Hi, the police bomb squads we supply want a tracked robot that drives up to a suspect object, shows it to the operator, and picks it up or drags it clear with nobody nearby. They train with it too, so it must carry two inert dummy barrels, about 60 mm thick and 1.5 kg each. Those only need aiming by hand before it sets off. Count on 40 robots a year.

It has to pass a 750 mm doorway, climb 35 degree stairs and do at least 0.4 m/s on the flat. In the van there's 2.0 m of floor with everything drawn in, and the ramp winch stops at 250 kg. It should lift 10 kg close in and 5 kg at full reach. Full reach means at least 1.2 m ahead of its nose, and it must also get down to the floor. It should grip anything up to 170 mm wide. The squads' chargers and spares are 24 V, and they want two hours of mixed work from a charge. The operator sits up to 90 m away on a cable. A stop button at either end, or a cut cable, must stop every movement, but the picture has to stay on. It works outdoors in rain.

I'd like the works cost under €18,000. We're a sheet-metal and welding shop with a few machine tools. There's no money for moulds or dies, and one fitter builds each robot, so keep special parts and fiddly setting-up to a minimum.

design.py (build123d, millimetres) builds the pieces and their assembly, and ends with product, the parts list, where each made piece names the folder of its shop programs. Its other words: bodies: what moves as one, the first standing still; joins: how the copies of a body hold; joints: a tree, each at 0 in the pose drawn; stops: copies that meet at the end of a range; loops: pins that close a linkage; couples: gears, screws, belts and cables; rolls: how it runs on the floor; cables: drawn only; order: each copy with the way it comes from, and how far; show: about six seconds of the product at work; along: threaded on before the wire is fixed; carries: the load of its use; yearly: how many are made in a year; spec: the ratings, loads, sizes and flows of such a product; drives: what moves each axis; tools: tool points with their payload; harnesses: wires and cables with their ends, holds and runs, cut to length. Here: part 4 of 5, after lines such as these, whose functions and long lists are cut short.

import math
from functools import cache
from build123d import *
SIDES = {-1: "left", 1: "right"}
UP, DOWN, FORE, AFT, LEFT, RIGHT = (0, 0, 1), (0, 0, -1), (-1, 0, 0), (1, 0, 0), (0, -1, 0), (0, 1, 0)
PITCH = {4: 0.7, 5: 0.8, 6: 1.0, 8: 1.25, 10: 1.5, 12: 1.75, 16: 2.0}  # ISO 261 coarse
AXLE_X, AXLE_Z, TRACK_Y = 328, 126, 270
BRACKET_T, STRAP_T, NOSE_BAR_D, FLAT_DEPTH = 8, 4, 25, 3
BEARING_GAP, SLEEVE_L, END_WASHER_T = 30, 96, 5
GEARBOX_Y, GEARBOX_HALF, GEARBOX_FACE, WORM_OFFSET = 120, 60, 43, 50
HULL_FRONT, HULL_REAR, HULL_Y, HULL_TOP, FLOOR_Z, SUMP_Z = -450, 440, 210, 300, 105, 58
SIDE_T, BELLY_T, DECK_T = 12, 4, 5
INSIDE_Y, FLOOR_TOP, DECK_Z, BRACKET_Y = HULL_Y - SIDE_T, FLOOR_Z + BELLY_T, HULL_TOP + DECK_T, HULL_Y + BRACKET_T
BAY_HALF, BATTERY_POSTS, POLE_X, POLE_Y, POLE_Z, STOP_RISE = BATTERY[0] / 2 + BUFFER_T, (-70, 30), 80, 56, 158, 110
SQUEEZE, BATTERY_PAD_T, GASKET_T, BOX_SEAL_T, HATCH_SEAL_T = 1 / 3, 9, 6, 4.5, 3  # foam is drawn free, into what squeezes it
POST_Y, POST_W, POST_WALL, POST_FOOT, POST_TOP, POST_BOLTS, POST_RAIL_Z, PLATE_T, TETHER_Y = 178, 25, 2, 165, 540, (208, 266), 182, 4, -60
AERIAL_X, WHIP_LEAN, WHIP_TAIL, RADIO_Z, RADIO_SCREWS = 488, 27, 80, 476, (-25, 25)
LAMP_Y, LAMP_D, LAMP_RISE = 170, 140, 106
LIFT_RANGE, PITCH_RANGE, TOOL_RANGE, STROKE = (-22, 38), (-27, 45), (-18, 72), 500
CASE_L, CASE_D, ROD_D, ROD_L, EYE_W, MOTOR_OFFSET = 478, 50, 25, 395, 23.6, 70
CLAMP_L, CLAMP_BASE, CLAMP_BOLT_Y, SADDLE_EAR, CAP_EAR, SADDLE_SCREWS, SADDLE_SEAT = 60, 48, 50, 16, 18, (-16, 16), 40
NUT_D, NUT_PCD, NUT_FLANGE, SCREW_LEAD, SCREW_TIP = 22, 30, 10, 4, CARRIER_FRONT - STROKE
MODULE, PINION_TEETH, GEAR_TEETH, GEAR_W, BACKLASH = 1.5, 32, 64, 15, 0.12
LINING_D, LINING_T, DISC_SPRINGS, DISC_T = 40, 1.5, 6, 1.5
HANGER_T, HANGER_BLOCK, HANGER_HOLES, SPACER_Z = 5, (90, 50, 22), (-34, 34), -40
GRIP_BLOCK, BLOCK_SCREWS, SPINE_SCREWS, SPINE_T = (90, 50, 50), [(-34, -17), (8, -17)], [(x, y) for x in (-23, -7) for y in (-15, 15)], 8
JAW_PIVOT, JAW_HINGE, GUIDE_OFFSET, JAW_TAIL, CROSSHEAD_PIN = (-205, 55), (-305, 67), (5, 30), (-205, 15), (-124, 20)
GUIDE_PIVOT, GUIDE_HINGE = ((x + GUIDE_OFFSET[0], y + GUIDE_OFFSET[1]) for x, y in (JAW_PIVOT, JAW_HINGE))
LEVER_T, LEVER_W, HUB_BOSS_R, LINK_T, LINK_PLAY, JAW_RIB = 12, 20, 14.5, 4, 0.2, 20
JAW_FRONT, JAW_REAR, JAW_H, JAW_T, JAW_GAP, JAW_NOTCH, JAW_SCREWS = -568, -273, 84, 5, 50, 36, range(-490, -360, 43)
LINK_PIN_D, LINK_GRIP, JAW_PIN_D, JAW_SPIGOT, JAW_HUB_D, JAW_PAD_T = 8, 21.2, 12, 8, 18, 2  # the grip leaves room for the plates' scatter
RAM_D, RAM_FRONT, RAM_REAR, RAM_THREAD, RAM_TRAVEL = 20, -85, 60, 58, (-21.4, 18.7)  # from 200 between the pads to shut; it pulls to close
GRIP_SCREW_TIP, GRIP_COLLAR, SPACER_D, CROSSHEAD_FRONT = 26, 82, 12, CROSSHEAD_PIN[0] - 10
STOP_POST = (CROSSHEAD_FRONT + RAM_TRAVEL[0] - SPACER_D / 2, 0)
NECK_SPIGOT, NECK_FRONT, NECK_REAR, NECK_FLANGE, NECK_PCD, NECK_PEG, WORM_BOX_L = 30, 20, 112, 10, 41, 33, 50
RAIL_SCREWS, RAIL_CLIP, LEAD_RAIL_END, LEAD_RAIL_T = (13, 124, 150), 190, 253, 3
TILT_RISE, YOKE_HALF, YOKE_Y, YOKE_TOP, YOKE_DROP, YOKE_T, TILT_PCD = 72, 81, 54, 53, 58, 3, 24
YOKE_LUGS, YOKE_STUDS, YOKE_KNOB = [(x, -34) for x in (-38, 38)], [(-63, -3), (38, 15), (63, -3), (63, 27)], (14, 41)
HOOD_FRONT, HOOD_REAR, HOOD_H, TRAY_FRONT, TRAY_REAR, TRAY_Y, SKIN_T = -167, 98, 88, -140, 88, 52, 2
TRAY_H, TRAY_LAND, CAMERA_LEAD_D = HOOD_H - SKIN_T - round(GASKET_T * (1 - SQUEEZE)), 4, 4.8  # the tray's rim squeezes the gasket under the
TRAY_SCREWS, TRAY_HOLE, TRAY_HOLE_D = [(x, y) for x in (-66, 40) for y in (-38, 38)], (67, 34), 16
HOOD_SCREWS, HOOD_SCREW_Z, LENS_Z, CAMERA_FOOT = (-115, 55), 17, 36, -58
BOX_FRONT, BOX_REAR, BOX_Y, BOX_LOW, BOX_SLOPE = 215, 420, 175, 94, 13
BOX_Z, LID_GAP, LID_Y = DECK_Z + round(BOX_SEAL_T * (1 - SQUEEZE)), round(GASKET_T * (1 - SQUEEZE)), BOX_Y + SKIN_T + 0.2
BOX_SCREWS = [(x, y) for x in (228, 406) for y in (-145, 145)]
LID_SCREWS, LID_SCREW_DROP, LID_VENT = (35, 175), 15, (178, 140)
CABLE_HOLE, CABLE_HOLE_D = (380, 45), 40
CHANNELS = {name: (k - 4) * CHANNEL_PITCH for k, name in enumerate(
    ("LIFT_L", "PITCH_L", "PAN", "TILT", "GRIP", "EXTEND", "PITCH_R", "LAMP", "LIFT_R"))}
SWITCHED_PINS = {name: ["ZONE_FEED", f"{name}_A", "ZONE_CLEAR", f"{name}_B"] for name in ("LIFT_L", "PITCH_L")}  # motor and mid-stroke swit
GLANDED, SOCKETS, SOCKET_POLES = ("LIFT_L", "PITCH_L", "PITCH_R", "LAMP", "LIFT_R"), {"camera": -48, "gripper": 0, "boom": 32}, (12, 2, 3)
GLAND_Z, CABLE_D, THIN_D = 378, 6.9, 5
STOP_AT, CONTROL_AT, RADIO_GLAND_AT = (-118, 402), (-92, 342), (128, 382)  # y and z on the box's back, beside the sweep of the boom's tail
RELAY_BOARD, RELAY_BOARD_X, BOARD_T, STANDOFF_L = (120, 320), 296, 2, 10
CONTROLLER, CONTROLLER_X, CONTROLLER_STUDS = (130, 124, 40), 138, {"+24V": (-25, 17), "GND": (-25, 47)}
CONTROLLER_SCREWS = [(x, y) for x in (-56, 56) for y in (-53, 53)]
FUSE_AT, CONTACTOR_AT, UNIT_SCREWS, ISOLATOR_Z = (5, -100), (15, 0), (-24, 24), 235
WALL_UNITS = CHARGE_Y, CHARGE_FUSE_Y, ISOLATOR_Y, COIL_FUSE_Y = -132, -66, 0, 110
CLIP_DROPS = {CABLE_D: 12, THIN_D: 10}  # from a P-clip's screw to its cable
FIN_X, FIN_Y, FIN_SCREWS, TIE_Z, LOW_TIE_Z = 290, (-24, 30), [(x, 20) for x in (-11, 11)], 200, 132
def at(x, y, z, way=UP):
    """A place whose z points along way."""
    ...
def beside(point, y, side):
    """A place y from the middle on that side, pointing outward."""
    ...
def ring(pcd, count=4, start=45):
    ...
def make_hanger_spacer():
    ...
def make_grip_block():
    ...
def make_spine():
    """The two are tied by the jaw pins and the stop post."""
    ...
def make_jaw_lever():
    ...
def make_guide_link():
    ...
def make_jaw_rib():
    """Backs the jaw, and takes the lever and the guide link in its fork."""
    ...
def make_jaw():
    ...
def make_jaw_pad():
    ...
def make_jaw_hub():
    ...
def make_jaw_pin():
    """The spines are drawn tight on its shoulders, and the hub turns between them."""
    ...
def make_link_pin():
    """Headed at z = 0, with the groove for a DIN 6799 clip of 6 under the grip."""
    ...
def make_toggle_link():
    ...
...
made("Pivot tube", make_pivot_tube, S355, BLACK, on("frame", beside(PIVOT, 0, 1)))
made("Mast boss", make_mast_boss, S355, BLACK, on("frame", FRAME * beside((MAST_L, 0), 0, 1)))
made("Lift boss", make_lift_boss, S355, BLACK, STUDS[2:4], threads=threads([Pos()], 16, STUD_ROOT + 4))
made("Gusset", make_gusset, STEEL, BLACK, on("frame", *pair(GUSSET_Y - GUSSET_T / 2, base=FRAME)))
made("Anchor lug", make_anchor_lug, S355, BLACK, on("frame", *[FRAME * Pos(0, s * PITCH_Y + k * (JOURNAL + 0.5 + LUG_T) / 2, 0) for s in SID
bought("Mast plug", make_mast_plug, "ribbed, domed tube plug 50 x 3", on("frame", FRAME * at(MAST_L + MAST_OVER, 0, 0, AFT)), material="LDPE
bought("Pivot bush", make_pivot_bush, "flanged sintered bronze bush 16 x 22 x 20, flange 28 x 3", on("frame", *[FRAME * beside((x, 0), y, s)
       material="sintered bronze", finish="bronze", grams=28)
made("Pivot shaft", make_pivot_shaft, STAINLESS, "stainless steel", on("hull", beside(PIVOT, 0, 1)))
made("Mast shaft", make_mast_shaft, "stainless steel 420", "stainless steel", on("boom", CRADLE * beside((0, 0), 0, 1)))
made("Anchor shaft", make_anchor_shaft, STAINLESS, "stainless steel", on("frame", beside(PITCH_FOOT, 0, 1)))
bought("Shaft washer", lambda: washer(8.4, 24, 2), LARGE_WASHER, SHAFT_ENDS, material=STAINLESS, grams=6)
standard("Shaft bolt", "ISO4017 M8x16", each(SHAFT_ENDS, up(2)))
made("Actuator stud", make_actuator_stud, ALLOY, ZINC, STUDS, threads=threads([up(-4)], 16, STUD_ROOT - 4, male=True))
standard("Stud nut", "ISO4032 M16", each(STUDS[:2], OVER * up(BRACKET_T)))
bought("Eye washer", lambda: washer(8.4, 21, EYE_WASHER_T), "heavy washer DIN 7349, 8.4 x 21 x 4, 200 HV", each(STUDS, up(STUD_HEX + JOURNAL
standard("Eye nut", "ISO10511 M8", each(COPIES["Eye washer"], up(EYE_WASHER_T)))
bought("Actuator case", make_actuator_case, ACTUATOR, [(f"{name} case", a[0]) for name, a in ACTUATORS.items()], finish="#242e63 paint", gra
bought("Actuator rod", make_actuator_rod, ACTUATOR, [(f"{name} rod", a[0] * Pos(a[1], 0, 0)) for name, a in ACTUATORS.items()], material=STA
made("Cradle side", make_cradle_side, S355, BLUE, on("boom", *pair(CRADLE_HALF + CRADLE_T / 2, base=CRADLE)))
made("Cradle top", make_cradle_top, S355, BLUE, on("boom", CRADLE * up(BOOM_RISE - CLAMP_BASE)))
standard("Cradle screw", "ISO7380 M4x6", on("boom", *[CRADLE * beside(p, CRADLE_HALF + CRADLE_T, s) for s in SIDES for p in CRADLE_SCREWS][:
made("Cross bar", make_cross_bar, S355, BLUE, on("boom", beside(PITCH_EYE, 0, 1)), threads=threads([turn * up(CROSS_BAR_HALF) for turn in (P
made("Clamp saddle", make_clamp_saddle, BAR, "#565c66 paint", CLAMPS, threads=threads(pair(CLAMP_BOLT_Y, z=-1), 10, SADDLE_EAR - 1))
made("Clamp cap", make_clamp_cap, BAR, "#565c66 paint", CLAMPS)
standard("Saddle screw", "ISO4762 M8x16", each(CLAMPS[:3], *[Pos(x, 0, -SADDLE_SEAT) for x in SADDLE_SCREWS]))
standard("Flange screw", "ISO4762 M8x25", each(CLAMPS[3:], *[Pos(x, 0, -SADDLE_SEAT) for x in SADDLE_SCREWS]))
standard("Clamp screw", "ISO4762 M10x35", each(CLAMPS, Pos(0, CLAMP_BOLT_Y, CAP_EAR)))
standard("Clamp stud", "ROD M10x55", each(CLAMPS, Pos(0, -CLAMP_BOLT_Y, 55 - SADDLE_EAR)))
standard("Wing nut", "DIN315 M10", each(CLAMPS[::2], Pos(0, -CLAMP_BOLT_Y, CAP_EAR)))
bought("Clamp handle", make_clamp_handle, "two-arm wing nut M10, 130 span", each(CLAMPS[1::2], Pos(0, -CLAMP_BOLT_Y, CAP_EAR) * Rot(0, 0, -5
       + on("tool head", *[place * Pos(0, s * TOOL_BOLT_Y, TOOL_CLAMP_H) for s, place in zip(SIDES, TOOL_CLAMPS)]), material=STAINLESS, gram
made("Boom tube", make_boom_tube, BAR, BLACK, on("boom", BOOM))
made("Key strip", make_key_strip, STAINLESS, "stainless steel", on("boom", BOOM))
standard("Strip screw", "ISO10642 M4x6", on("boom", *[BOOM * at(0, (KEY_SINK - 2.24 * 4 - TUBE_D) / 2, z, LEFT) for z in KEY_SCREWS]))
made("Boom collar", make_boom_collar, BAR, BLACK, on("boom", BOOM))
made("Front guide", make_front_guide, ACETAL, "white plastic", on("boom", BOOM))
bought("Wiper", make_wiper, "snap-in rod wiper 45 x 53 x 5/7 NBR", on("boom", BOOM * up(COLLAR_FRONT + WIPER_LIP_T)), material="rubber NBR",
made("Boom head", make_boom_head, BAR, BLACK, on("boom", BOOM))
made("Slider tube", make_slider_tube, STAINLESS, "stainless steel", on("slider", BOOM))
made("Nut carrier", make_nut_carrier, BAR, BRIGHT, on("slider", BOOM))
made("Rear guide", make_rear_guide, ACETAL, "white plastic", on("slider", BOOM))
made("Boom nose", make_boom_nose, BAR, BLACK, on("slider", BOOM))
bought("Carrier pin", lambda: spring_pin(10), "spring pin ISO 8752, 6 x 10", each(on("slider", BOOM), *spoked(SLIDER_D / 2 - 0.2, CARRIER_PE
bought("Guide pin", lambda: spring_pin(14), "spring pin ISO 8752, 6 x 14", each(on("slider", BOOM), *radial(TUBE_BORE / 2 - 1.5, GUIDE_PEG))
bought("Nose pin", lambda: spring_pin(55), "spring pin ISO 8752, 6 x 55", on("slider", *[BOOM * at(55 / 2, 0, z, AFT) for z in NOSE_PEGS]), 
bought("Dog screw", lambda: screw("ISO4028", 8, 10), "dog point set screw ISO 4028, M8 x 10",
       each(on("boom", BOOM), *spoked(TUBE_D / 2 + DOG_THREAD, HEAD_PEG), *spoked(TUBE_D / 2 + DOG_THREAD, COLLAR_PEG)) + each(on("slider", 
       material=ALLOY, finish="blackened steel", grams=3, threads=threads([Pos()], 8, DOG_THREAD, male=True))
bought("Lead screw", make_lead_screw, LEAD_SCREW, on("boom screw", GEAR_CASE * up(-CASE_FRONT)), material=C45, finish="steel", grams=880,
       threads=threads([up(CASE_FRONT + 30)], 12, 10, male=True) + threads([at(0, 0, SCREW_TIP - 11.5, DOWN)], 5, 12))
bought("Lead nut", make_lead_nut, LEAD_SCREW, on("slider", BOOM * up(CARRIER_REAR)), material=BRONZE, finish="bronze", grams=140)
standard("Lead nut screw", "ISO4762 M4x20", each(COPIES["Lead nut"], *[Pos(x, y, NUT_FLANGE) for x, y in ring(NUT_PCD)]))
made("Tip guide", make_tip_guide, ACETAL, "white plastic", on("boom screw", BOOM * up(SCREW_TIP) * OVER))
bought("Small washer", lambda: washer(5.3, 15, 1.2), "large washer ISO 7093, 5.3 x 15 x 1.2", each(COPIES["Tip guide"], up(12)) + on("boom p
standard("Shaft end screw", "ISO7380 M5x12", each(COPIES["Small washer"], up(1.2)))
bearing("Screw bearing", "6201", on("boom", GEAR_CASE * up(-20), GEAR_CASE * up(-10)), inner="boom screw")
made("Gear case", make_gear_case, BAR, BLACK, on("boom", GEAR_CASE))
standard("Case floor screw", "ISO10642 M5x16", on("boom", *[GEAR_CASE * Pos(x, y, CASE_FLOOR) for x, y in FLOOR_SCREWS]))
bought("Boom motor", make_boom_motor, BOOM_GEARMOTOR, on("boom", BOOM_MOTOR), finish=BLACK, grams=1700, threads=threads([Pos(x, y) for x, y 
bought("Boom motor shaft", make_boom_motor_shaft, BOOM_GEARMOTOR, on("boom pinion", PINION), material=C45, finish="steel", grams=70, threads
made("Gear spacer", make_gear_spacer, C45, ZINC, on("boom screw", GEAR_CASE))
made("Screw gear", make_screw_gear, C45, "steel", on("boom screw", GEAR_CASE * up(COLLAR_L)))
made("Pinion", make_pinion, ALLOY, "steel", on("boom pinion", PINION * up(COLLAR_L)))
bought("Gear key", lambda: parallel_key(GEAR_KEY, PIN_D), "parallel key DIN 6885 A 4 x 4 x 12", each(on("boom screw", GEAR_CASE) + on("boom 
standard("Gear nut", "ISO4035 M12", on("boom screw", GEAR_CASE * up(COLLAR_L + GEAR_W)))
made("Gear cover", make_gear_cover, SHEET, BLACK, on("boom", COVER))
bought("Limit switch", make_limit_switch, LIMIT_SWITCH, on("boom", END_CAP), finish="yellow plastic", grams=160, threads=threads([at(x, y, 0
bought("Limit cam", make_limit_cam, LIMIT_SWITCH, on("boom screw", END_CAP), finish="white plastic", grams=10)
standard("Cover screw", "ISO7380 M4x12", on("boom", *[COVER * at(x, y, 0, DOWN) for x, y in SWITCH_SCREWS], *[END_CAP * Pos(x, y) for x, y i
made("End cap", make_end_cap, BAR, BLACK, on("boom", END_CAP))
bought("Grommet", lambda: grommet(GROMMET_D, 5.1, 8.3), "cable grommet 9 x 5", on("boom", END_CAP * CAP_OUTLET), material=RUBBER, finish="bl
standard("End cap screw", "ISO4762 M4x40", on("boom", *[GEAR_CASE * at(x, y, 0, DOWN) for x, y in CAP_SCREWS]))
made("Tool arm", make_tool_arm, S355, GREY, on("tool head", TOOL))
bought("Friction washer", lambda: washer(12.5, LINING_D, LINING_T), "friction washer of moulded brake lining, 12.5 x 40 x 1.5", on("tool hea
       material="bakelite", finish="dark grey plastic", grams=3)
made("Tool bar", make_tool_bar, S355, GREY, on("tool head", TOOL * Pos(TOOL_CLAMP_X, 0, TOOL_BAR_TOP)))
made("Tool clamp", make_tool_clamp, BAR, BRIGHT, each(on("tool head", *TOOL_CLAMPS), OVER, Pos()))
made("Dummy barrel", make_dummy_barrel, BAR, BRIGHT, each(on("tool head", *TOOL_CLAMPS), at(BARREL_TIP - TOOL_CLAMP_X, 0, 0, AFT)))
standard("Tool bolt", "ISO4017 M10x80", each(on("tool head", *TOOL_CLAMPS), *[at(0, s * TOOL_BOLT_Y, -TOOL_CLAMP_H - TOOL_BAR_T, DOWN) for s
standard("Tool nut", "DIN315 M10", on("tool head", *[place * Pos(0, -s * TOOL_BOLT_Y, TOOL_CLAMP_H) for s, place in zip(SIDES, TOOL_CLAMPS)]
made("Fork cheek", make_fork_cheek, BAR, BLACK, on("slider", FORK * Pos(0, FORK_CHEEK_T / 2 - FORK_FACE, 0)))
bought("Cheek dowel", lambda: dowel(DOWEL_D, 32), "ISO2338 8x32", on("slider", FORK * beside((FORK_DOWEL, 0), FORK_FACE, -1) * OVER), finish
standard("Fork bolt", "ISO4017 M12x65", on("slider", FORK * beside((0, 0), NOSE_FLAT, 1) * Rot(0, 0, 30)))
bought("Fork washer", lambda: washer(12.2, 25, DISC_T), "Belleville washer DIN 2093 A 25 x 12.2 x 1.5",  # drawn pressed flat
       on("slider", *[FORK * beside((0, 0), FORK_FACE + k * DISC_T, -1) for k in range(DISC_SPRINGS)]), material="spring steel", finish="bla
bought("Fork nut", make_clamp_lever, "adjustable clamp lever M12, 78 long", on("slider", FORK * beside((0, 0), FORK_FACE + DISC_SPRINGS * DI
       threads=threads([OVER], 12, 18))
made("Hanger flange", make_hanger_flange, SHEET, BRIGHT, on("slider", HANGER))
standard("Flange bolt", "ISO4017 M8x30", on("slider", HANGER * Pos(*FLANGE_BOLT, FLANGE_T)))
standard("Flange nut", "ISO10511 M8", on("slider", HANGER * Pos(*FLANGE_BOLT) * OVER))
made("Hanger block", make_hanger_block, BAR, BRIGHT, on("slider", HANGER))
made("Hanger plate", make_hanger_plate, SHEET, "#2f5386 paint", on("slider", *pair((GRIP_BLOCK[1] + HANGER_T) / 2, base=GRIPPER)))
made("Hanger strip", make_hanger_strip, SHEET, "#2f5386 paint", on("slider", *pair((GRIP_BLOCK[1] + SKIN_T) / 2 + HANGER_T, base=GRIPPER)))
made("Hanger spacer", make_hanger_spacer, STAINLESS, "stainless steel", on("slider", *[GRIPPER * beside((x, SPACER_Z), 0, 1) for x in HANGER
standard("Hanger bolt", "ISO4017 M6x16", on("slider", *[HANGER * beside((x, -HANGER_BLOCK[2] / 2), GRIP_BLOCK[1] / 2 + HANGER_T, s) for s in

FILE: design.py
standard("Hanger screw", "ISO7380 M6x16", on("slider", *[GRIPPER * beside(p, GRIP_BLOCK[1] / 2 + HANGER_T, s) for s in SIDES for p in [(x, SPACER_Z) for x in HANGER_HOLES] + BLOCK_SCREWS]))
made("Grip block", make_grip_block, BAR, BRIGHT, on("slider", GRIPPER))
made("Grip neck", make_grip_neck, BAR, BLUE, on("slider", GRIP_AXIS))
bearing("Grip bearing", "6001", on("slider", GRIP_AXIS * up(NECK_REAR - 8)), inner="grip screw")
made("Grip screw", make_grip_screw, ALLOY, "steel", on("grip screw", GRIP_AXIS), threads=threads([up(GRIP_COLLAR - 3.5)], 12, GRIP_COLLAR - 3.5 - GRIP_SCREW_TIP, male=True))
GRIP_GEARMOTOR = "worm gear motor 24 V 70 W, 240 rpm, 12 mm hollow shaft, with slip clutch set to 1.5 Nm"
bought("Grip gearmotor", make_grip_gearmotor, GRIP_GEARMOTOR, on("slider", GRIPPER * Pos(NECK_REAR, 0, 0)), finish="#2f5386 paint", grams=1050,
       threads=threads([at(0, y, z, FORE) for y, z in ring(NECK_PCD)], 4, 12) + threads([at(x - NECK_REAR, 0, 25) for x in RAIL_SCREWS[1:]], 5, 9))
bought("Grip output", make_grip_output, GRIP_GEARMOTOR, on("grip screw", GRIP_AXIS * up(NECK_REAR)), finish="bronze", grams=110)
HEAVY_WASHER = "heavy washer DIN 7349, 6.4 x 17 x 3"
bought("Grip washer", lambda: washer(6.4, 17, 3), HEAVY_WASHER, each(COPIES["Grip output"], up(WORM_BOX_L + 1)), material=STAINLESS, grams=4)
standard("Grip end screw", "ISO7380 M6x12", each(COPIES["Grip washer"], up(3)))
standard("Neck screw", "ISO4762 M4x20", on("slider", *[GRIP_AXIS * at(x, y, NECK_REAR - NECK_FLANGE, DOWN) for x, y in ring(NECK_PCD)]))
made("Grip ram", make_grip_ram, BRONZE, "bronze", on("ram", GRIP_AXIS), threads=threads([up(RAM_REAR)], 12, RAM_THREAD) + threads([up(RAM_FRONT - 3)], 8, 11, male=True))
made("Crosshead", make_crosshead, S355, ZINC, on("ram", GRIPPER), threads=threads([at(RAM_FRONT, 0, 0, AFT)], 8, 16))
made("Spine", make_spine, BAR, BLUE, on("slider", *[GRIPPER * up(s * (SPINE_Z - SPINE_T / 2)) for s in SIDES]))
made("Stop post", make_hanger_spacer, STAINLESS, "stainless steel", on("slider", GRIPPER * Pos(*STOP_POST)))
standard("Spine screw", "ISO7380 M6x20", on("slider", *[GRIPPER * at(x, y, s * SPINE_Z, (0, 0, s)) for s in SIDES for x, y in (*SPINE_SCREWS, STOP_POST)]))
made("Lead rail", make_lead_rail, SHEET, BRIGHT, on("slider", GRIPPER * up(GRIP_BLOCK[2] / 2)))
standard("Rail screw", "ISO4762 M5x10", each(COPIES["Lead rail"], *[Pos(x, 0, LEAD_RAIL_T) for x in RAIL_SCREWS[:2]]))
standard("Rail stud", "ROD M5x30", each(COPIES["Lead rail"], Pos(RAIL_SCREWS[2], 0, 22.5)))
standard("Rail nut", "ISO4032 M5", each(COPIES["Lead rail"], Pos(RAIL_SCREWS[2], 0, LEAD_RAIL_T)))
made("Jaw lever", make_jaw_lever, "aluminium 7075-T6", BRIGHT, [(f"{side} lever", place) for side, place in JAWS.items()])
made("Guide link", make_guide_link, "aluminium 7075-T6", BRIGHT, [(f"{side} guide", place) for side, place in JAWS.items()])
made("Jaw rib", make_jaw_rib, "aluminium 7075-T6", BRIGHT, [(f"{side} jaw", place) for side, place in JAWS.items()])
made("Jaw", make_jaw, BAR, "#e6e8ea paint", COPIES["Jaw rib"])
made("Jaw pad", make_jaw_pad, "rubber NBR", "#e6e8ea rubber", COPIES["Jaw rib"])
standard("Jaw screw", "ISO7380 M5x25", each(COPIES["Jaw rib"], *[beside((x, 0), JAW_GAP + JAW_T + JAW_RIB, 1) for x in JAW_SCREWS]))
made("Jaw hub", make_jaw_hub, BRONZE, "bronze", each(COPIES["Jaw lever"], Pos(*JAW_PIVOT)) + each(COPIES["Guide link"], Pos(*GUIDE_PIVOT)))
made("Jaw pin", make_jaw_pin, C45, ZINC, on("slider", *[place for x, y in (JAW_PIVOT, GUIDE_PIVOT) for place in pair(y, x, base=GRIPPER)]))
standard("Jaw nut", "ISO4032 M8", each(COPIES["Jaw pin"], OVER * up(SPINE_Z)) + each(COPIES["Jaw pin"], up(SPINE_Z)))
LINK_ANGLE = math.degrees(math.atan2(JAW_TAIL[1] - CROSSHEAD_PIN[1], JAW_TAIL[0] - CROSSHEAD_PIN[0]))
made("Toggle link", make_toggle_link, STEEL, "blackened steel", each([(f"{side} link", place) for side, place in JAWS.items()],
                                                                     *[Pos(*CROSSHEAD_PIN, s * (LINK_Z - LINK_T / 2)) * Rot(0, 0, LINK_ANGLE) for s in SIDES]))
made("Link pin", make_link_pin, C45, ZINC, [(f"{side} link", GRIPPER * Pos(x, s * y, LINK_Z)) for s, side in SIDES.items() for x, y in (CROSSHEAD_PIN, JAW_TAIL)]
     + [(f"{side} jaw", GRIPPER * Pos(x, s * y, JAW_RIB / 2)) for s, side in SIDES.items() for x, y in (JAW_HINGE, GUIDE_HINGE)])
standard("Link clip", "DIN6799 6", each(COPIES["Link pin"], OVER * up(LINK_GRIP)))

# Camera
PAN_TILT = "pan and tilt head 24 V 12 W, a worm gear motor with end switches on each axis, wired through to the tilt shaft"
bought("Head base", make_head_base, PAN_TILT, on("boom", PAN), finish="grey paint", grams=250, threads=threads([at(x, 0, 0, DOWN) for x in SADDLE_SCREWS], 8, 12))
bought("Head body", make_head_body, PAN_TILT, on("pan head", PAN), finish=GREY, grams=1300)
bought("Head shaft", make_head_shaft, PAN_TILT, on("camera", TILT), finish="steel", grams=200, threads=threads([beside(p, YOKE_Y, s) for p in ring(TILT_PCD) for s in SIDES], 4, 9))
made("Camera yoke", make_camera_yoke, SHEET, BLACK, on("camera", TILT))
standard("Yoke screw", "ISO7380 M4x10", on("camera", *[TILT * beside(p, YOKE_Y + YOKE_T, s) for s in SIDES for p in ring(TILT_PCD)]))
made("Yoke lug", make_yoke_lug, STAINLESS, "stainless steel", on("camera", *[place for x, z in YOKE_LUGS for place in pair(YOKE_Y + YOKE_T + SKIN_T / 2, x, z, TILT)]))
standard("Side screw", "ISO7380 M4x6", on("camera", *[TILT * beside(p, YOKE_Y + YOKE_T + SKIN_T * (p in YOKE_LUGS), s) for s in SIDES for p in YOKE_LUGS + YOKE_STUDS]))
bought("Thumb screw", make_thumb_screw, "knurled thumb screw DIN 464, M4 x 6", on("camera", TILT * beside(YOKE_KNOB, YOKE_Y + YOKE_T, -1)), material=STAINLESS, finish="stainless steel", grams=8,
       threads=threads([Pos()], 4, 6, male=True))
made("Camera tray", make_camera_tray, SHEET, BLACK, on("camera", TRAY))
made("Tray front", make_tray_front, SHEET, BLACK, on("camera", TRAY * Pos(TRAY_FRONT, 0, 0)))
made("Tray back", make_tray_back, SHEET, BLACK, on("camera", TRAY * Pos(TRAY_REAR - SKIN_T, 0, 0)))
standard("Tray screw", "ISO7380 M4x8", on("camera", *[TRAY * at(x, y, SKIN_T) for x, y in TRAY_SCREWS]))
bought("Tray grommet", lambda: grommet(TRAY_HOLE_D, CAMERA_LEAD_D, SKIN_T + YOKE_T), "sealing cable grommet 16, for 4 to 5 mm", on("camera", TRAY * Pos(*TRAY_HOLE, SKIN_T)), material=RUBBER, finish="black rubber", grams=1)
made("Camera hood", make_camera_hood, SHEET, GREY, on("camera", TRAY))
made("Hood gasket", make_hood_gasket, FOAM, "black rubber", on("camera", TRAY * up(HOOD_H - SKIN_T - GASKET_T)))
made("Camera window", make_camera_window, "acrylic", "clear", on("camera", TRAY * Pos(TRAY_FRONT + SKIN_T, 0, LENS_Z)))
bought("Camera", make_camera, "video camera 12 V 3 W with power zoom lens, and inputs for zoom and focus", on("camera", TRAY * Pos(CAMERA_FOOT, 0, SKIN_T)), finish="black plastic", grams=520,
       threads=threads([OVER], 6.35, 10, pitch=1.27))
bought("Camera screw", lambda: screw("ISO7380", 6.35, 9.5), "button head screw 1/4-20 x 3/8", on("camera", TRAY * at(CAMERA_FOOT, 0, 0, DOWN)), material=STAINLESS, grams=4,
       threads=threads([Pos()], 6.35, 9.5, male=True, pitch=1.27))

# Electrics
bought("Battery", make_battery, "sealed lead-acid battery 12 V 50 Ah, with carrying handle", on("hull", *BATTERIES), finish="dark grey plastic", grams=15500)
FLOOR_THREADS, WALL_THREADS = (threads([at(0, y, 0, way) for y in UNIT_SCREWS], 5, 10) for way in (DOWN, AFT))
bought("Main fuse", make_fuse_holder, "bolt-down fuse 100 A 32 V in its holder", on("hull", Pos(*FUSE_AT, FLOOR_TOP)), finish="black plastic", grams=90, threads=FLOOR_THREADS)
bought("Contactor", make_contactor, "contactor 125 A, coil 24 V 5 W", on("hull", Pos(*CONTACTOR_AT, FLOOR_TOP)), finish="black plastic", grams=400, threads=FLOOR_THREADS)
bought("Isolator", make_isolator, "battery isolator switch 24 V 150 A", on("hull", Pos(HULL_REAR - BELLY_T, ISOLATOR_Y, ISOLATOR_Z)), finish="red plastic", grams=140, threads=WALL_THREADS)
bought("Charge socket", make_charge_socket, "two-pole charging socket 24 V 60 A", on("hull", Pos(HULL_REAR - BELLY_T, CHARGE_Y, ISOLATOR_Z)), finish="black plastic", grams=110, threads=WALL_THREADS)
bought("Charge cap", make_charge_cap, "tethered rubber cap for the charging socket", on("hull", at(HULL_REAR, CHARGE_Y, ISOLATOR_Z, AFT)), material=RUBBER, finish="black rubber", grams=7)
bought("Charge fuse", make_charge_fuse, "cartridge fuse 30 A, 10 x 38, in a watertight flanged panel holder", on("hull", Pos(HULL_REAR - BELLY_T, CHARGE_FUSE_Y, ISOLATOR_Z)), finish="black plastic", grams=80,
       threads=WALL_THREADS)
bought("Coil fuse", make_coil_fuse, "cartridge fuse 3 A in a flanged panel holder", on("hull", Pos(HULL_REAR - BELLY_T, COIL_FUSE_Y, ISOLATOR_Z)), finish="black plastic", grams=70, threads=WALL_THREADS)
standard("Unit screw", "ISO7380 M5x12", on("hull", *UNIT_PLACES))
bought("Track controller", make_track_controller, "potted two-channel PWM motor controller 24 V, limited to 40 A a channel, with ramps, brake outputs and a broken-wire stop",
       on("hull", CONTROLLER_BASE), finish="dark grey paint", grams=950, threads=threads([at(x, y, 0, DOWN) for x, y in CONTROLLER_SCREWS], 5, 10))
made("Relay board", make_relay_board, "FR4", "green", on("hull", Pos(RELAY_BOARD_X, 0, BOX_Z + STANDOFF_L)))
standard("Standoff", f"STANDOFF M4x{STANDOFF_L}", on("hull", *STANDOFFS))
standard("Board screw", "ISO7380 M4x8", each(COPIES["Standoff"], up(STANDOFF_L + BOARD_T)))
made("Box seal", make_box_seal, FOAM, "black rubber", on("hull", Pos(*CABLE_HOLE, (DECK_Z + BOX_Z) / 2)))
bought("Box foot", lambda: washer(6.4, 17, 3), HEAVY_WASHER, on("hull", *[Pos(x, y, DECK_Z) for x, y in BOX_SCREWS]), material=STAINLESS, grams=4)
bought("Deck grommet", lambda: grommet(CABLE_HOLE_D, 35, 10), "cable grommet 40 x 35", on("hull", Pos(*CABLE_HOLE, BOX_Z + SKIN_T)), material=RUBBER, finish="black rubber", grams=6)
made("Relay box", make_relay_box, SHEET, BLUE, on("hull", up(BOX_Z)))
standard("Box screw", "ISO7380 M5x10", on("hull", *[at(x, y, BOX_Z + SKIN_T) for x, y in BOX_SCREWS]))

made("Relay lid", make_relay_lid, SHEET, BLUE, on("hull", LID))
made("Lid gasket", make_lid_gasket, FOAM, "black rubber", on("hull", LID * up(LID_GAP - GASKET_T)))
standard("Clinch nut", "CLINCH M4", each(SKIN_SCREWS, OVER * up(SKIN_T)) + each(COPIES["Tray screw"], OVER * up(SKIN_T + YOKE_T)))
standard("Skin screw", "ISO7380 M4x8", each(SKIN_SCREWS[:4], up(LID_Y - BOX_Y)) + each(SKIN_SCREWS[4:], up(SKIN_T)))
bought("Gland", make_gland, "cable gland M16 x 1.5 for 5 to 8 mm", GLANDS, material="brass C360", finish="nickel", grams=22, threads=threads([Pos()], 16, 10, male=True, pitch=1.5))
for lead, poles, socket in zip(SOCKETS, SOCKET_POLES, LEAD_SOCKETS):  # no plug fits another's socket
    bought(f"{lead.capitalize()} socket", make_lead_socket, f"round panel socket M16, {poles} poles", [socket], finish="nickel", grams=20,
           threads=threads([Pos()], 16, 12, male=True, pitch=1.5) + threads([up(12)], 16, 9, male=True, pitch=1))
    bought(f"{lead.capitalize()} plug", make_lead_plug, f"round cable plug M16, {poles} poles, with cable clamp", each([socket], up(3)), finish="nickel", grams=30, threads=threads([OVER], 16, 9.5, pitch=1))
bought("Lid vent", make_lid_vent, "breather vent M16 x 1.5", on("hull", LID * Pos(*LID_VENT, LID_GAP + SKIN_T)), material="brass C360", finish="nickel", grams=25,
       threads=threads([Pos()], 16, 10, male=True, pitch=1.5))
bought("Gland nut", lambda: plain_nut(16, 19, 4), "gland lock nut M16 x 1.5", each(GLANDS + LEAD_SOCKETS + COPIES["Lid vent"], OVER * up(SKIN_T)), material="brass C360", finish="nickel", grams=4,
       threads=threads([up(4)], 16, 4, pitch=1.5))
PANEL_THREAD = threads([Pos()], 22, 14, male=True, pitch=1)
bought("Stop button", make_stop_button, "emergency stop switch 22 mm, normally closed, 24 V 3 A", on("hull", at(BOX_REAR, *STOP_AT, AFT)), finish="red plastic", grams=45, threads=PANEL_THREAD)
bought("Control socket", make_control_socket, "panel socket M23, 26 poles, for the control cable", on("hull", at(BOX_REAR, *CONTROL_AT, AFT)), finish="nickel", grams=50, threads=PANEL_THREAD)
bought("Panel nut", lambda: plain_nut(22, 27, 5), "panel nut M22 x 1", each(COPIES["Stop button"] + COPIES["Control socket"], OVER * up(SKIN_T)), material="brass C360", finish="nickel", grams=9,
       threads=threads([up(5)], 22, 5, pitch=1))
bought("Cable clip", lambda: cable_clip(CABLE_D), "P-clip for 7 mm cable", on("hull", *CLIP_PLACES) + on("boom", CAMERA_CLIP), material="PA6", finish="white plastic", grams=2)
bought("Small clip", lambda: cable_clip(THIN_D), "P-clip for 5 mm cable", on("hull", *FEEDER_CLIPS) + on("boom", BOOM_CLIP) + on("slider", GRIPPER_CLIP), material="PA6", finish="black plastic", grams=1.5)
standard("Clip screw", "ISO7380 M4x6", each(COPIES["Cable clip"] + COPIES["Small clip"][:3], up(2)))
standard("Clip bolt", "ISO7380 M4x12", on("slider", GRIPPER_CLIP * up(2)))
standard("Clip nut", "ISO10511 M4", on("slider", GRIPPER_CLIP * OVER * up(LEAD_RAIL_T)))
WORK_LAMP = "driving lamp 24 V 35 W, 140 mm, on a swivel stud"
bought("Lamp", make_lamp, WORK_LAMP, on("hull", LAMP), finish=BLACK, grams=600, threads=threads([Pos()], 10, 33, male=True))
bought("Lamp lens", make_lamp_lens, WORK_LAMP, on("hull", LAMP * at(-26, 0, LAMP_RISE, FORE)), material="glass", finish="#dfe3e2 plastic", grams=180)
AERIAL_THREAD = threads([Pos()], 10, 20, male=True)
bought("Whip aerial", make_whip_aerial, "whip aerial with loading coil and ball mount", each(COPIES["Aerial plate"][:1], up(PLATE_T)), finish="#e6e8ea paint", grams=260, threads=AERIAL_THREAD)
bought("Video aerial", make_video_aerial, "rubber aerial on an M10 stud", each(COPIES["Aerial plate"][1:], up(PLATE_T)), finish="black plastic", grams=90, threads=AERIAL_THREAD)
standard("Mount nut", "ISO10511 M10", each(COPIES["Aerial plate"], OVER) + on("hull", LAMP * OVER * up(NOSE_BAR_D - 2 * FLAT_DEPTH)))
bought("Radio", make_radio, "radio unit 12 V 3 W: video link with a high-impedance input, and sound link with its own microphone", on("hull", RADIO), finish=BLUE, grams=350, threads=threads([beside((0, z), 0, 1) for z in RADIO_SCREWS], 5, 12))
standard("Radio screw", "ISO4762 M5x10", on("hull", *[RADIO * beside((0, z), POST_WALL, 1) for z in RADIO_SCREWS]))


def placed(name):
    shape = SHAPES[name]()
    return [place * shape for _, place in COPIES[name]]


# ---------------------------------------------------------------- joints and drives

def names(piece, *numbers):
    return [f"{piece}-{k}" for k in numbers or range(1, len(COPIES[piece]) + 1)]


def joint(name, kind, base, moves, place, axis=RIGHT, **more):
    return {"name": name, "type": kind, "on": base, "moves": moves, "at": point(place), "axis": list(axis), **more}


def joined(how, piece, other, numbers=None, own=()):
    """Each copy of piece with the copy of other that numbers names, or with the one of its own number."""
    mine = names(piece, *own)
    return [[a, f"{other}-{k}", how] for a, k in zip(mine, numbers or [min(k + 1, len(COPIES[other])) for k in range(len(mine))])]


BODIES = {}
for piece, copies in COPIES.items():
    for copy, (body, _) in zip(names(piece), copies):
        BODIES.setdefault(body, []).append(copy)

JOINTS = [
    *[joint(body, "hinge", "hull", body, place, LEFT) for body, place in DRIVE_AXLES + FRONT_AXLES + ROLLERS],
    # Limit switches end these three ranges, and lift already at 0. The mid-stroke switches bar lift over 10 together with pitch under -16, which keeps the gripper
    # off nose bar and lamp at any extension and belt setting. The floor is the operator's to watch
    joint("lift", "hinge", "hull", "frame", FRAME, LEFT, range=LIFT_RANGE),
    joint("pitch", "hinge", "frame", "boom", CRADLE, range=PITCH_RANGE),
    joint("extend", "slide", "boom", "slider", BOOM, heading(BOOM, z=-1), range=[0, STROKE]),
    joint("boom screw", "hinge", "boom", "boom screw", GEAR_CASE, heading(BOOM)),
    joint("boom pinion", "hinge", "boom", "boom pinion", PINION, heading(BOOM)),
    joint("tool tilt", "hinge", "slider", "tool head", TOOL, range=TOOL_RANGE, holds_by=["Fork cheek-1", "Friction washer-1"]),
    joint("grip", "slide", "slider", "ram", GRIPPER, heading(GRIP_AXIS), range=RAM_TRAVEL),
    joint("grip screw", "hinge", "slider", "grip screw", GRIPPER, heading(GRIP_AXIS)),
    *[joint(f"{side} {link}", "hinge", base, f"{side} {link}", place * Pos(*pivot), heading(place)) for side, place in JAWS.items()
      for link, base, pivot in (("lever", "slider", JAW_PIVOT), ("guide", "slider", GUIDE_PIVOT), ("jaw", f"{side} lever", JAW_HINGE), ("link", "ram", CROSSHEAD_PIN))],
    joint("pan", "hinge", "boom", "pan head", PAN, heading(PAN), range=[-90, 90]),
    joint("tilt", "hinge", "pan head", "camera", TILT, range=[-30, 20]),
    *[joint(f"{name} foot", "hinge", base, f"{name} case", place) for name, (place, _, base, _) in ACTUATORS.items()],
    *[joint(f"{name} stroke", "slide", f"{name} case", f"{name} rod", place, heading(place, 1, 0, 0)) for name, (place, *_) in ACTUATORS.items()]]
LOOPS = [*[{"between": [f"{name} rod", moved], "at": point(place, length), "axis": RIGHT} for name, (place, length, _, moved) in ACTUATORS.items()],
         *[{"between": [f"{side} {a}", f"{side} {b}"], "at": point(place, *pin), "axis": heading(place)} for side, place in JAWS.items()
           for a, b, pin in (("link", "lever", JAW_TAIL), ("guide", "jaw", GUIDE_HINGE))]]
COUPLES = [
    *[{"follows": f"{side} front wheel", "drive": f"{side} track", "between": [f"Front wheel-{k}", f"Drive wheel-{k}"], "belt": f"Track-{k}"} for k, side in enumerate(SIDES.values(), 1)],
    *[{"follows": body, "drive": DRIVE_AXLES[k % 2][0], "between": [f"Roller-{k + 1}", f"Drive wheel-{k % 2 + 1}"], "belt": f"Track-{k % 2 + 1}"} for k, (body, _) in enumerate(ROLLERS[:6])],
    {"follows": "boom screw", "drive": "extend", "ratio": 360 / SCREW_LEAD, "between": ["Lead screw-1", "Lead nut-1"], "unit": True},
    {"follows": "boom pinion", "drive": "boom screw", "ratio": -GEAR_TEETH / PINION_TEETH, "between": ["Pinion-1", "Screw gear-1"]},
    {"follows": "grip screw", "drive": "grip", "ratio": -360 / PITCH[12], "between": ["Grip screw-1", "Grip ram-1"]}]
DRIVES = [
    # The controller's 40 A limit sets the peak. It ramps from a creep to full speed at 0.05 g, and sets the brakes once the vehicle stands
    *[{"joint": f"{side} track", "by": [f"Drive gearmotor-{k}", f"Drive output-{k}"], "rated": 60, "peak": 115, "speed": 252, "brake": True} for k, side in enumerate(SIDES.values(), 1)],
    # Lift and pitch have two actuators each, of which one is named. Rated and peak are the pair's 6 kN on the shortest and longest lever of the joint's range,
    # and the brake is their self-locking screws
    {"joint": "lift", "by": ["Actuator case-1", "Actuator rod-1"], "rated": 720, "peak": 1300, "speed": 4, "brake": True},
    {"joint": "pitch", "by": ["Actuator case-3", "Actuator rod-3"], "rated": 930, "peak": 1200, "speed": 4, "brake": True},
    {"joint": "extend", "by": ["Boom motor-1", "Boom motor shaft-1"], "rated": 900, "peak": 1800, "speed": 25},
    {"joint": "grip", "by": ["Grip gearmotor-1", "Grip output-1"], "rated": 1200, "peak": 1250, "speed": 7},  # the clutch slips at 260 N on the pads wide open, 225 N shut
    {"joint": "pan", "by": ["Head base-1", "Head body-1"], "rated": 4, "peak": 8, "speed": 6},
    {"joint": "tilt", "by": ["Head body-1", "Head shaft-1"], "rated": 6, "peak": 12, "speed": 3}]

# Aluminium is TIG welded, steel MIG welded
JOINS = [
    *joined("weld", "Hull side", "Belly"), *joined("weld", "Bulkhead", "Belly"), *joined("weld", "Bulkhead", "Hull side"), *joined("weld", "Bulkhead", "Hull side", (2, 1)),
    *joined("weld", "Deck rail", "Hull side"), *joined("weld", "Battery stop", "Hull side"),
    *joined("weld", "Rear post", "Rear rail"), *joined("weld", "Aerial plate", "Rear post"), *joined("weld", "Tether lug", "Rear rail"), *joined("weld", "Hanger strip", "Hanger plate"),
    *joined("weld", "Frame beam", "Top member"), *joined("weld", "Frame beam", "Cross member"), *joined("weld", "Frame beam", "Pivot tube"),
    *joined("weld", "Mast", "Top member"), *joined("weld", "Mast", "Cross member"), *joined("weld", "Mast boss", "Mast"),
    *joined("weld", "Lift boss", "Frame beam"), *joined("weld", "Gusset", "Frame beam"), *joined("weld", "Anchor lug", "Pivot tube"),
    *joined("weld", "Cradle side", "Cradle top"), *joined("weld", "Cradle side", "Cross bar"), *joined("weld", "Tool bar", "Tool arm"),
    *joined("weld", "Arm rib", "Idler arm"), *joined("weld", "Tray front", "Camera tray"), *joined("weld", "Tray back", "Camera tray"),
    *joined("press", "Axle bearing outer", "Axle housing", [k // 2 + 1 for k in range(8)]), *joined("press", "Axle seal", "Axle housing"),
    *joined("press", "Roller bearing outer", "Roller", [k // 2 + 1 for k in range(16)]), *joined("snap", "Hub cap", "End washer"),
    *joined("press", "Pivot bush", "Pivot tube", own=(1, 2)), *joined("press", "Pivot bush", "Mast boss", own=(3, 4)), *joined("press", "Mast plug", "Mast"),
    *joined("snap", "Wiper", "Boom collar"), *joined("press", "Jaw hub", "Jaw lever", own=(1, 2)), *joined("press", "Jaw hub", "Guide link", own=(3, 4)),
    *joined("press", "Carrier pin", "Nut carrier"), *joined("press", "Carrier pin", "Slider tube"), *joined("press", "Guide pin", "Nut carrier"), *joined("press", "Guide pin", "Rear guide"),
    *joined("press", "Nose pin", "Boom nose"), *joined("press", "Nose pin", "Slider tube"), *joined("press", "Cheek dowel", "Boom nose"), *joined("glue", "Friction washer", "Tool arm"),
    *joined("press", "Standoff", "Relay box"), *joined("press", "Charge cap", "Charge socket"),
    *joined("press", "Clinch nut", "Relay box", own=range(1, 5)), *joined("press", "Clinch nut", "Camera tray", own=range(5, 9)),
    *joined("press", "Clinch nut", "Camera yoke", own=range(9, 13)),
    *joined("glue", "Camera window", "Tray front"), *joined("glue", "Hood gasket", "Camera hood"), *joined("glue", "Lid gasket", "Relay lid"), *joined("glue", "Jaw pad", "Jaw"),
    *joined("glue", "Hatch gasket", "Hatch"), *joined("glue", "Service gasket", "Service hatch"),
    *joined("glue", "Battery buffer", "Battery stop", own=(1, 2)), *joined("glue", "Battery buffer", "Bulkhead", (1, 1, 2, 2), (3, 4, 5, 6)),
    *joined("glue", "Axle bolt", "Front axle", (1, 2, 1, 2), (1, 2, 5, 6)), *joined("glue", "Axle bolt", "Drive axle", (1, 2, 1, 2), (3, 4, 7, 8)),
    *joined("glue", "Wheel bolt", "Hub", [k // 4 + 1 for k in range(16)]),
    *joined("glue", "Shaft bolt", "Pivot shaft", own=(1, 2)), *joined("glue", "Shaft bolt", "Mast shaft", own=(3, 4)), *joined("glue", "Shaft bolt", "Anchor shaft", own=(5, 6)),
    *joined("glue", "Stud nut", "Actuator stud"), *joined("glue", "Actuator stud", "Lift boss", own=(3, 4)), *joined("glue", "Actuator stud", "Cross bar", own=(5, 6)),
    *joined("glue", "Gear nut", "Lead screw"), *joined("glue", "Shaft end screw", "Lead screw", own=[1]), *joined("glue", "Shaft end screw", "Boom motor shaft", own=[2]),
    *joined("glue", "Grip end screw", "Grip screw"), *joined("glue", "Grip ram", "Crosshead"), *joined("glue", "Jack screw", "Jack block"),
    *joined("glue", "Clamp stud", "Clamp saddle"), *joined("glue", "Tool bolt", "Tool bar"), *joined("glue", "Rail stud", "Grip gearmotor"),
    *joined("glue", "Dog screw", "Boom head", own=range(1, 5)), *joined("glue", "Dog screw", "Boom collar", own=range(5, 9)), *joined("glue", "Dog screw", "Grip block", own=(9, 10))]


# ---------------------------------------------------------------- order of assembly

def way_out(way, travel, then):
    return {"path": [[round(travel * v, 4) for v in way], *then]} if then else {"from": way, "travel": travel}


def put(piece, *numbers, way=None, along=UP, travel=60, then=(), also=()):
    """Steps that bring copies in from way, or along one of their own axes; also names the other parts of a unit."""
    steps = {}
    for k in numbers or range(1, len(COPIES[piece]) + 1):
        steps.setdefault(tuple(way or heading(COPIES[piece][k - 1][1], *along)), []).extend(f"{part}-{k}" for part in (piece, *also))
    return [{"put": copies, **way_out(source, travel, then)} for source, copies in steps.items()]


def first(*copies):
    return [{"put": list(copies)}]


def unit(name, steps, way, travel, then=()):
    """Built aside, and then brought in as one."""
    return [{"group": name, "steps": steps}, {"put": [f"@{name}"], **way_out(way, travel, then)}]


def put_bearing(name, k, along=UP, travel=60):
    return put(f"{name} outer", k, along=along, travel=travel, also=[f"{name} inner"])


def axle_unit(k):
    shaft, keys = (put("Front axle", k, travel=80), [k]) if k < 3 else (put("Drive axle", k - 2, travel=180), [k, k + 2])
    return unit(f"axle {k}", [*first(f"Axle housing-{k}"), *put_bearing("Axle bearing", 2 * k - 1), *put("Bearing spacer", k, along=DOWN), *put_bearing("Axle bearing", 2 * k),
                              *put("Axle seal", k), *shaft, *put("Axle key", *keys, along=AFT)], heading(AXLES[k - 1][1]), 160)


def roller_unit(k):
    return unit(f"roller {k}", [*first(f"Roller-{k}"), *put_bearing("Roller bearing", 2 * k), *put("Roller axle", k, travel=130), *put_bearing("Roller bearing", 2 * k - 1),
                                *put("Roller collar", 2 * k - 1, 2 * k)], heading(ROLLERS[k - 1][1]), 120)


def hanger_side(k, way):
    return unit(f"hanger side {k}", [*first(f"Hanger plate-{k}"), *put("Hanger strip", k, way=way)], way, 60)


BOOM_UP = heading(CRADLE)
HULL_STEPS = [
    *first("Belly-1"), *put("Hull side", 1, way=LEFT), *put("Hull side", 2, way=RIGHT), *put("Battery stop", travel=150), *put("Bulkhead", travel=220),
    *put("Deck rail"), *[step for k in range(1, 5) for step in axle_unit(k)], *put("Housing screw"),
    *[step for k, way in ((1, RIGHT), (2, LEFT)) for step in put("Drive gearmotor", k, way=way, travel=SLEEVE_L + 4, then=[(0, 0, 260)], also=["Drive output", "Torque arm"])],
    *put("Hub"), *put("End washer", travel=30), *put("Axle bolt", travel=30),
    *[step for k, s in enumerate(SIDES, 1) for step in put("Torque spacer", k, way=UP, travel=35, then=[(0, -s * 60, 0), (0, 0, 150)])], *put("Torque bolt", travel=70), *put("Torque nut"),
    *put("Cable fin", travel=240), *put("Fin screw"), *put("Fin nut"),
    *[step for k, s in enumerate(SIDES, 1) for step in unit(f"idler arm {k}", [*first(f"Idler arm-{k}"), *put("Arm rib", k, way=(0, -s, 0))], (0, s, 0), 60)],
    *[step for piece in ("Bogie plate", "Tail plate", "Jack block") for step in (*put(piece, 1, way=LEFT), *put(piece, 2, way=RIGHT))],
    *put("Slot washer"), *put("Bracket bolt"), *put("Ledge screw"), *put("Hull screw"), *put("Jack block screw"), *put("Jack screw"),
    *put("Nose bar", way=FORE), *put("Bar washer"), *put("Bar bolt"),
    *[step for k in range(1, 9) for step in roller_unit(k)], *put("Strap post"), *put("Idler strap", 1, way=LEFT), *put("Idler strap", 2, way=RIGHT),
    *put("Nose bolt"), *put("Roller nut"), *put("Roller end nut"), *put("Front wheel"), *put("Drive wheel"), *put("Wheel bolt"), *put("Hub cap"),
    # A belt goes over the rims with its idler off; the idler is then bolted up inside it and jacked forward
    {"put": names("Track"), "in_place": "threaded"},
    *unit("rear frame", [*first("Rear rail-1"), *put("Rear post", 1, way=LEFT), *put("Rear post", 2, way=RIGHT), *put("Aerial plate"), *put("Tether lug", way=AFT)], AFT, 60),
    *put("Post sleeve"), *put("Post bolt"), *put("Post nut", 1, 2, travel=40, then=[(0, 40, 0), (0, 0, 120)]), *put("Post nut", 3, 4, travel=40, then=[(0, -40, 0), (0, 0, 120)]),
    *put("Isolator", along=FORE, travel=70), *put("Charge socket", along=FORE, travel=30), *put("Charge fuse", along=FORE, travel=30), *put("Coil fuse", along=FORE, travel=30),
    *put("Main fuse", travel=200), *put("Contactor", travel=200), *put("Track controller", travel=200), *put("Unit screw"), *put("Charge cap"),
    *put("Battery buffer"), *put("Battery mat", travel=200), *put("Battery post", travel=200), *put("Post buffer", travel=200),
    *put("Battery screw", 1, 3), *put("Battery", travel=200), *put("Battery pad"), *put("Battery clamp"), *put("Battery screw", 2, 4)]
DECK_STEPS = [
    *put("Deck"), *put("Deck screw"), *put("Glacis"), *put("Plate screw"), *put("Hatch spacer"), *unit("hatch", [*first("Hatch-1"), *put("Hatch gasket", along=DOWN)], UP, 100),
    *unit("service hatch", [*first("Service hatch-1"), *put("Service gasket", along=DOWN)], UP, 100), *put("Hatch screw"), *put("Actuator stud", 1, 2), *put("Stud nut"),
    *put("Cable clip", 1, 2, 3, 4, 5), *put("Small clip", 1, 2), *put("Clip screw", 1, 2, 3, 4, 5, 7, 8), *put("Box foot"), *put("Box seal"),
    *unit("relay box", [*first("Relay box-1"), *put("Standoff", along=DOWN), *put("Clinch nut", 1, 2, 3, 4), *put("Gland"),
                        *[step for lead in SOCKETS for step in put(f"{lead.capitalize()} socket")], *put("Gland nut", *range(1, 10))], UP, 250),
    *put("Box screw"), *put("Deck grommet"), *put("Relay board", travel=150), *put("Board screw"), *put("Stop button"), *put("Control socket"), *put("Panel nut"),
    *put("Radio", way=LEFT), *put("Radio screw"), *put("Whip aerial", travel=WHIP_TAIL + 10), *put("Video aerial"), *put("Lamp", also=["Lamp lens"]),
    *put("Mount nut", 1, travel=WHIP_TAIL), *put("Mount nut", 2, 3, travel=20)]
FRAME_STEPS = [
    *unit("frame", [*first("Pivot tube-1"), *put("Anchor lug", 2, way=LEFT, travel=130), *put("Anchor lug", 1, way=LEFT, travel=130), *put("Anchor lug", 3, way=RIGHT, travel=130),
                    *put("Anchor lug", 4, way=RIGHT, travel=130), *put("Frame beam", along=RIGHT), *put("Cross member"), *put("Top member"), *put("Mast", along=AFT, travel=200),
                    *put("Mast boss"), *put("Gusset", 1, way=LEFT), *put("Gusset", 2, way=RIGHT), *put("Lift boss"), *put("Pivot bush"), *put("Mast plug")], UP, 150),
    *put("Pivot shaft", travel=430),
    *unit("cradle", [*first("Cradle top-1"), *put("Cradle side", 1, way=LEFT), *put("Cradle side", 2, way=RIGHT), *put("Cross bar", travel=120), *put("Actuator stud", 5, 6),
                     *put("Actuator case", 3, way=LEFT, also=["Actuator rod"]), *put("Actuator case", 4, way=RIGHT, also=["Actuator rod"])], UP, 150),
    *put("Cradle screw"), *put("Small clip", 3), *put("Clip screw", 9), *put("Mast shaft", travel=110), *put("Anchor shaft", travel=420), *put("Shaft washer"), *put("Shaft bolt"), *put("Actuator stud", 3, 4),
    *put("Actuator case", 1, way=LEFT, also=["Actuator rod"]), *put("Actuator case", 2, way=RIGHT, also=["Actuator rod"]), *put("Eye washer"), *put("Eye nut")]
BOOM_STEPS = [
    *first("Lead screw-1", "Lead nut-1"), *put("Nut carrier", along=DOWN, travel=620), *put("Lead nut screw"), *put("Rear guide", along=DOWN, travel=620),
    *put("Tip guide"), *put("Small washer", 1), *put("Shaft end screw", 1), *put("Slider tube", along=DOWN, travel=620), *put("Carrier pin"), *put("Guide pin"),
    *unit("boom tube", [*first("Boom tube-1"), *put("Key strip", travel=620), *put("Strip screw")], heading(BOOM, z=-1), 1150),
    *put("Front guide", along=DOWN, travel=170), *unit("boom collar", [*first("Boom collar-1"), *put("Wiper", along=DOWN, travel=30)], heading(BOOM, z=-1), 170),
    *put("Boom nose", along=DOWN, travel=100), *put("Nose pin"), *put("Cheek dowel", along=DOWN), *put("Boom head", travel=120), *put("Dog screw", *range(1, 9)),
    *put_bearing("Screw bearing", 1, travel=80), *put_bearing("Screw bearing", 2, travel=80), *put("Gear spacer"), *put("Gear key", 1, along=AFT), *put("Gear case"),
    *unit("boom motor", [*first("Boom motor-1", "Boom motor shaft-1"), *put("Gear key", 2, along=AFT)], heading(BOOM, z=-1), 40),
    *put("Case floor screw"), *put("Screw gear"), *put("Pinion"), *put("Gear nut"), *put("Small washer", 2), *put("Shaft end screw", 2),
    *unit("gear cover", [*first("Gear cover-1"), *put("Limit switch", also=["Limit cam"]), *put("Cover screw", 1, 2)], heading(BOOM), 40),
    *put("Cover screw", 3, 4), *put("End cap"), *put("Grommet"), *put("End cap screw")]
GRIPPER_STEPS = [
    *first("Grip block-1"), *put("Grip neck"), *put("Dog screw", 9, 10), *put("Grip ram", along=DOWN, travel=120), *put("Grip screw", travel=100), *put_bearing("Grip bearing", 1, travel=70),
    *put("Grip gearmotor", along=AFT, also=["Grip output"]), *put("Neck screw", 1, 2, travel=22, then=[(0, 0, 60)]), *put("Neck screw", 3, 4, travel=22, then=[(0, 0, -90)]),
    *put("Grip washer"), *put("Grip end screw"), *put("Crosshead", along=FORE),
    *put("Spine", 1, along=DOWN), *put("Stop post"), *put("Spine screw", *range(1, 6)), *put("Jaw pin"), *put("Jaw nut", 1, 2, 3, 4),
    *[step for k, link in enumerate(names("Jaw lever") + names("Guide link"), 1) for step in unit(f"swing link {k}", [*first(link), *put("Jaw hub", k)], heading(GRIPPER), 100)],
    *put("Toggle link", 1, 2, way=heading(GRIP_AXIS), travel=30, then=[(0, -120, 0)]), *put("Toggle link", 3, 4, way=heading(GRIP_AXIS), travel=30, then=[(0, 120, 0)]),
    *[step for k in (1, 2) for step in unit(f"jaw {k}", [*first(f"Jaw rib-{k}"), *put("Jaw", k, along=LEFT), *put("Jaw pad", k, along=LEFT),
                                                         *put("Jaw screw", *range(4 * k - 3, 4 * k + 1))], heading(GRIP_AXIS, z=-1), 60)],
    *put("Link pin"), *put("Link clip", along=FORE, travel=14), *put("Spine", 2), *put("Spine screw", *range(6, 11)), *put("Jaw nut", 5, 6, 7, 8),
    *put("Rail stud"), *put("Lead rail"), *put("Rail screw"), *put("Rail nut"), *put("Small clip", 4), *put("Clip bolt"), *put("Clip nut"),
    *hanger_side(1, LEFT), *put("Hanger block", way=RIGHT), *put("Hanger spacer"), *hanger_side(2, RIGHT), *put("Hanger bolt"), *put("Hanger screw"),
    *unit("hanger flange", [*first("Hanger flange-1"), *put("Flange bolt"), *put("Flange nut")], BOOM_UP, 60), *put("Clamp saddle", 4), *put("Flange screw"), *put("Clamp stud", 4)]
CAMERA_STEPS = [
    *first("Head base-1", "Head body-1", "Head shaft-1"), *put("Clamp saddle", 3), *put("Saddle screw", 5, 6), *put("Clamp stud", 3),
    *unit("camera yoke", [*first("Camera yoke-1"), *put("Clinch nut", 9, 10, 11, 12)], UP, 120), *put("Yoke screw"),
    *put("Yoke lug", 1, 3, way=LEFT), *put("Yoke lug", 2, 4, way=RIGHT), *put("Side screw"), *put("Thumb screw"),
    *unit("camera tray", [*first("Camera tray-1"), *put("Tray front", way=FORE), *put("Tray back", way=AFT), *put("Clinch nut", 5, 6, 7, 8, travel=20),
                          *put("Camera window", way=AFT), *put("Camera", travel=90), *put("Camera screw")], UP, 40),
    *put("Tray screw"), *put("Tray grommet"), *unit("camera hood", [*first("Camera hood-1"), *put("Hood gasket", along=DOWN, travel=100)], UP, 100), *put("Skin screw", 5, 6, 7, 8)]
TOOL_STEPS = [
    *first("Tool arm-1"), *put("Tool bar"), *put("Friction washer"), *put("Tool bolt", travel=90), *put("Tool clamp", 1, 3, way=UP, travel=90), *put("Dummy barrel", way=UP, travel=90), *put("Tool clamp", 2, 4),
    *put("Tool nut"), *put("Clamp handle", 3, 4)]
ORDER = [
    *HULL_STEPS, *DECK_STEPS, *FRAME_STEPS, *put("Clamp saddle", 1, 2), *put("Saddle screw", 1, 2, 3, 4), *put("Clamp stud", 1, 2),
    *unit("boom", BOOM_STEPS, BOOM_UP, 100), *unit("gripper", GRIPPER_STEPS, heading(CRADLE, z=-1), 100), *unit("camera", CAMERA_STEPS, BOOM_UP, 100),
    *put("Clamp cap"), *put("Cable clip", 6), *put("Clip screw", 6), *put("Clamp screw"), *put("Wing nut"), *put("Clamp handle", 1, 2),
    *unit("tool head", TOOL_STEPS, FORE, 80), *put("Fork bolt", travel=80), *put("Fork cheek", way=LEFT),
    *[step for k in range(DISC_SPRINGS) for step in put("Fork washer", k + 1)], *put("Fork nut"),
    *[step for lead in SOCKETS for step in put(f"{lead.capitalize()} plug", travel=30, then=[(0, 0, 250), (0, -400, 0)])],
    *unit("relay lid", [*first("Relay lid-1"), *put("Lid vent"), *put("Gland nut", 10), *put("Lid gasket", along=DOWN)], heading(LID), 40, [(0, 0, 100), (0, -500, 0)]),
    *put("Skin screw", 1, 2, 3, 4, travel=20)]


# ---------------------------------------------------------------- wiring

def end(copy, by, place, out=UP, **more):
    return {"on": copy, "by": by, "at": point(place), "out": heading(place, *out), **more}


def lug(copy, place, out, stud=UP):
    """The M6 stud and nut come with the unit; only the pad under the lug is drawn"""
    return end(copy, "ring M6", place, out, row=stud)


def plug(ref, **more):
    return {"board": "Relay board-1", "ref": ref, **more}


def output(channel):
    return plug(f"J{11 + list(CHANNELS).index(channel)}", fitted_in_place=channel in GLANDED)


def gland(k):
    place = GLANDS[k - 1][1]
    return {"by": f"Gland-{k}", "at": point(place, z=13), "along": heading(place)}


def in_clip(place, d):
    """The place of the cable in a P-clip."""
    return place * Pos(0, -CLIP_DROPS[d], d / 2 + 1.5)


def clip(k):
    return {"by": f"Cable clip-{k}", "at": point(in_clip(CLIP_PLACES[k - 1], CABLE_D)), "along": AFT}


def feeder_clip(k):
    return {"by": f"Small clip-{k}", "at": point(in_clip(FEEDER_CLIPS[k - 1], THIN_D)), "along": LEFT}


def fin_tie(k, side, d, z=TIE_Z, **more):
    return {"tie": f"Cable fin-{k}", "at": (FIN_X, FIN_Y[k - 1] + side * (BELLY_T + d + 0.2) / 2, z), "along": AFT, **more}


def harness(name, after, a, way, b, wires, cable=None, cover=None):
    """One run from end a to end b; way lists its free lengths, points and holds. A wire is net, pin at a, pin at b, size and colour, amps."""
    holds = {f"hold {k}": step for k, step in enumerate(way) if isinstance(step, dict)}
    run = {"via": ["a", *[f"hold {k}" if isinstance(step, dict) else step for k, step in enumerate(way)], "b"], **({"cover": cover} if cover else {})}
    if cable:
        inside = {"cables": [{"kind": cable[0], "d": cable[1], "from": "a", "to": "b", "cores": [[net, str(i), str(j), *rest] for net, i, j, *rest in wires]}]}
    else:
        inside = {"wires": [[net, f"a.{i}", f"b.{j}", *rest] for net, i, j, *rest in wires]}
    return {"name": name, "after": after, "ends": {"a": a, "b": b}, "holds": holds, "runs": [run], **inside}


def pin_to_pin(nets, size, amps):
    colours = ["brown", "blue", "yellow", "green", "white", "grey", "violet", "orange"]
    return [(net, k + 1, k + 1, f"{size} {'black' if net == 'GND' else colours[k % len(colours)]}".strip(), amps) for k, net in enumerate(nets)]


def motor_leads(channel):
    return [f"{channel}_A", f"{channel}_B"]


def heavy(name, net, a, way, b, mm2=25, amps=80, after="Battery screw-4"):
    """Silicone cable; 25 mm2 bears 130 A and 16 mm2 100 A, so the main fuse guards both."""
    return harness(name, after, a, way, b, [(net, 1, 1, f"{mm2} mm2 silicone {'black' if net == 'GND' else 'red'}", amps)])


def pole(k, side, out):
    return lug(f"Battery-{k}", BATTERIES[k - 1] * Pos(POLE_X, side * POLE_Y, POLE_Z), out)


def wall_stud(piece, side, out, stacked=0):
    return lug(f"{piece}-1", COPIES[piece][0][1] * Pos(-32 - stacked, side * 17, 0), out, FORE)


def contactor_stud(side, out):
    return lug("Contactor-1", CONTACTOR * Pos(0, side * 17, 82), out)


def controller_stud(net, out, stacked=0):
    return lug("Track controller-1", CONTROLLER_BASE * Pos(*CONTROLLER_STUDS[net], CONTROLLER[2] + 6 + stacked), out)


def controller_socket(by, y, **more):
    return end("Track controller-1", by, CONTROLLER_BASE * at(CONTROLLER[0] / 2, y, CONTROLLER[2] / 2, AFT), row=RIGHT, **more)


def track_lead(k, s, side):
    motor, brake = motor_leads(side.upper()), motor_leads(f"{side.upper()}_BRAKE")
    wires = pin_to_pin(motor, "AWG10 silicone", 40) + [(net, pin + 2, pin + 2, size, amps) for net, pin, _, size, amps in pin_to_pin(brake, "AWG18 silicone", 0.5)]
    outlet = end(f"Drive gearmotor-{k}", "lead", at(AXLE_X - 100, s * (GEARBOX_Y - 48), AXLE_Z + WORM_OFFSET, (0, -s, 0)))
    return harness(f"{side.capitalize()} motor lead", "Unit screw-1", controller_socket("Powerpole 4", s * 38, keyed="its housings are stacked the other way up"), [90, (246, s * 42, 160)], outlet, wires)


def actuator_lead(k, channel, way):
    """The outlet that faces the middle of the vehicle is used. On the right side the two cores of the mid-stroke switch are spare."""
    name, (place, *_) = list(ACTUATORS.items())[k - 1]
    outlet = end(f"Actuator case-{k}", "lead", place * beside((75, MOTOR_OFFSET), 34, 1 if "right" in name else -1))
    cores = [(net, *rest, amps if net in motor_leads(channel) else 0.1) for net, *rest, amps in pin_to_pin(SWITCHED_PINS.get(channel, motor_leads(channel)), "", 7)]
    return harness(f"{name.capitalize()} lead", "Eye nut-6", output(channel), [65, gland(GLANDED.index(channel) + 1), *way], outlet, cores, ACTUATOR_CABLE)


def socket_tail(name, a, nets, size, amps):
    k = list(SOCKETS).index(name)
    return harness(f"{name.capitalize()} socket tail", "Panel nut-1", a, [47], end(f"{name.capitalize()} socket-1", "lead", LEAD_SOCKETS[k][1] * up(-12), DOWN), pin_to_pin(nets, size, amps))


FUSE, CONTACTOR = COPIES["Main fuse"][0][1], COPIES["Contactor"][0][1]
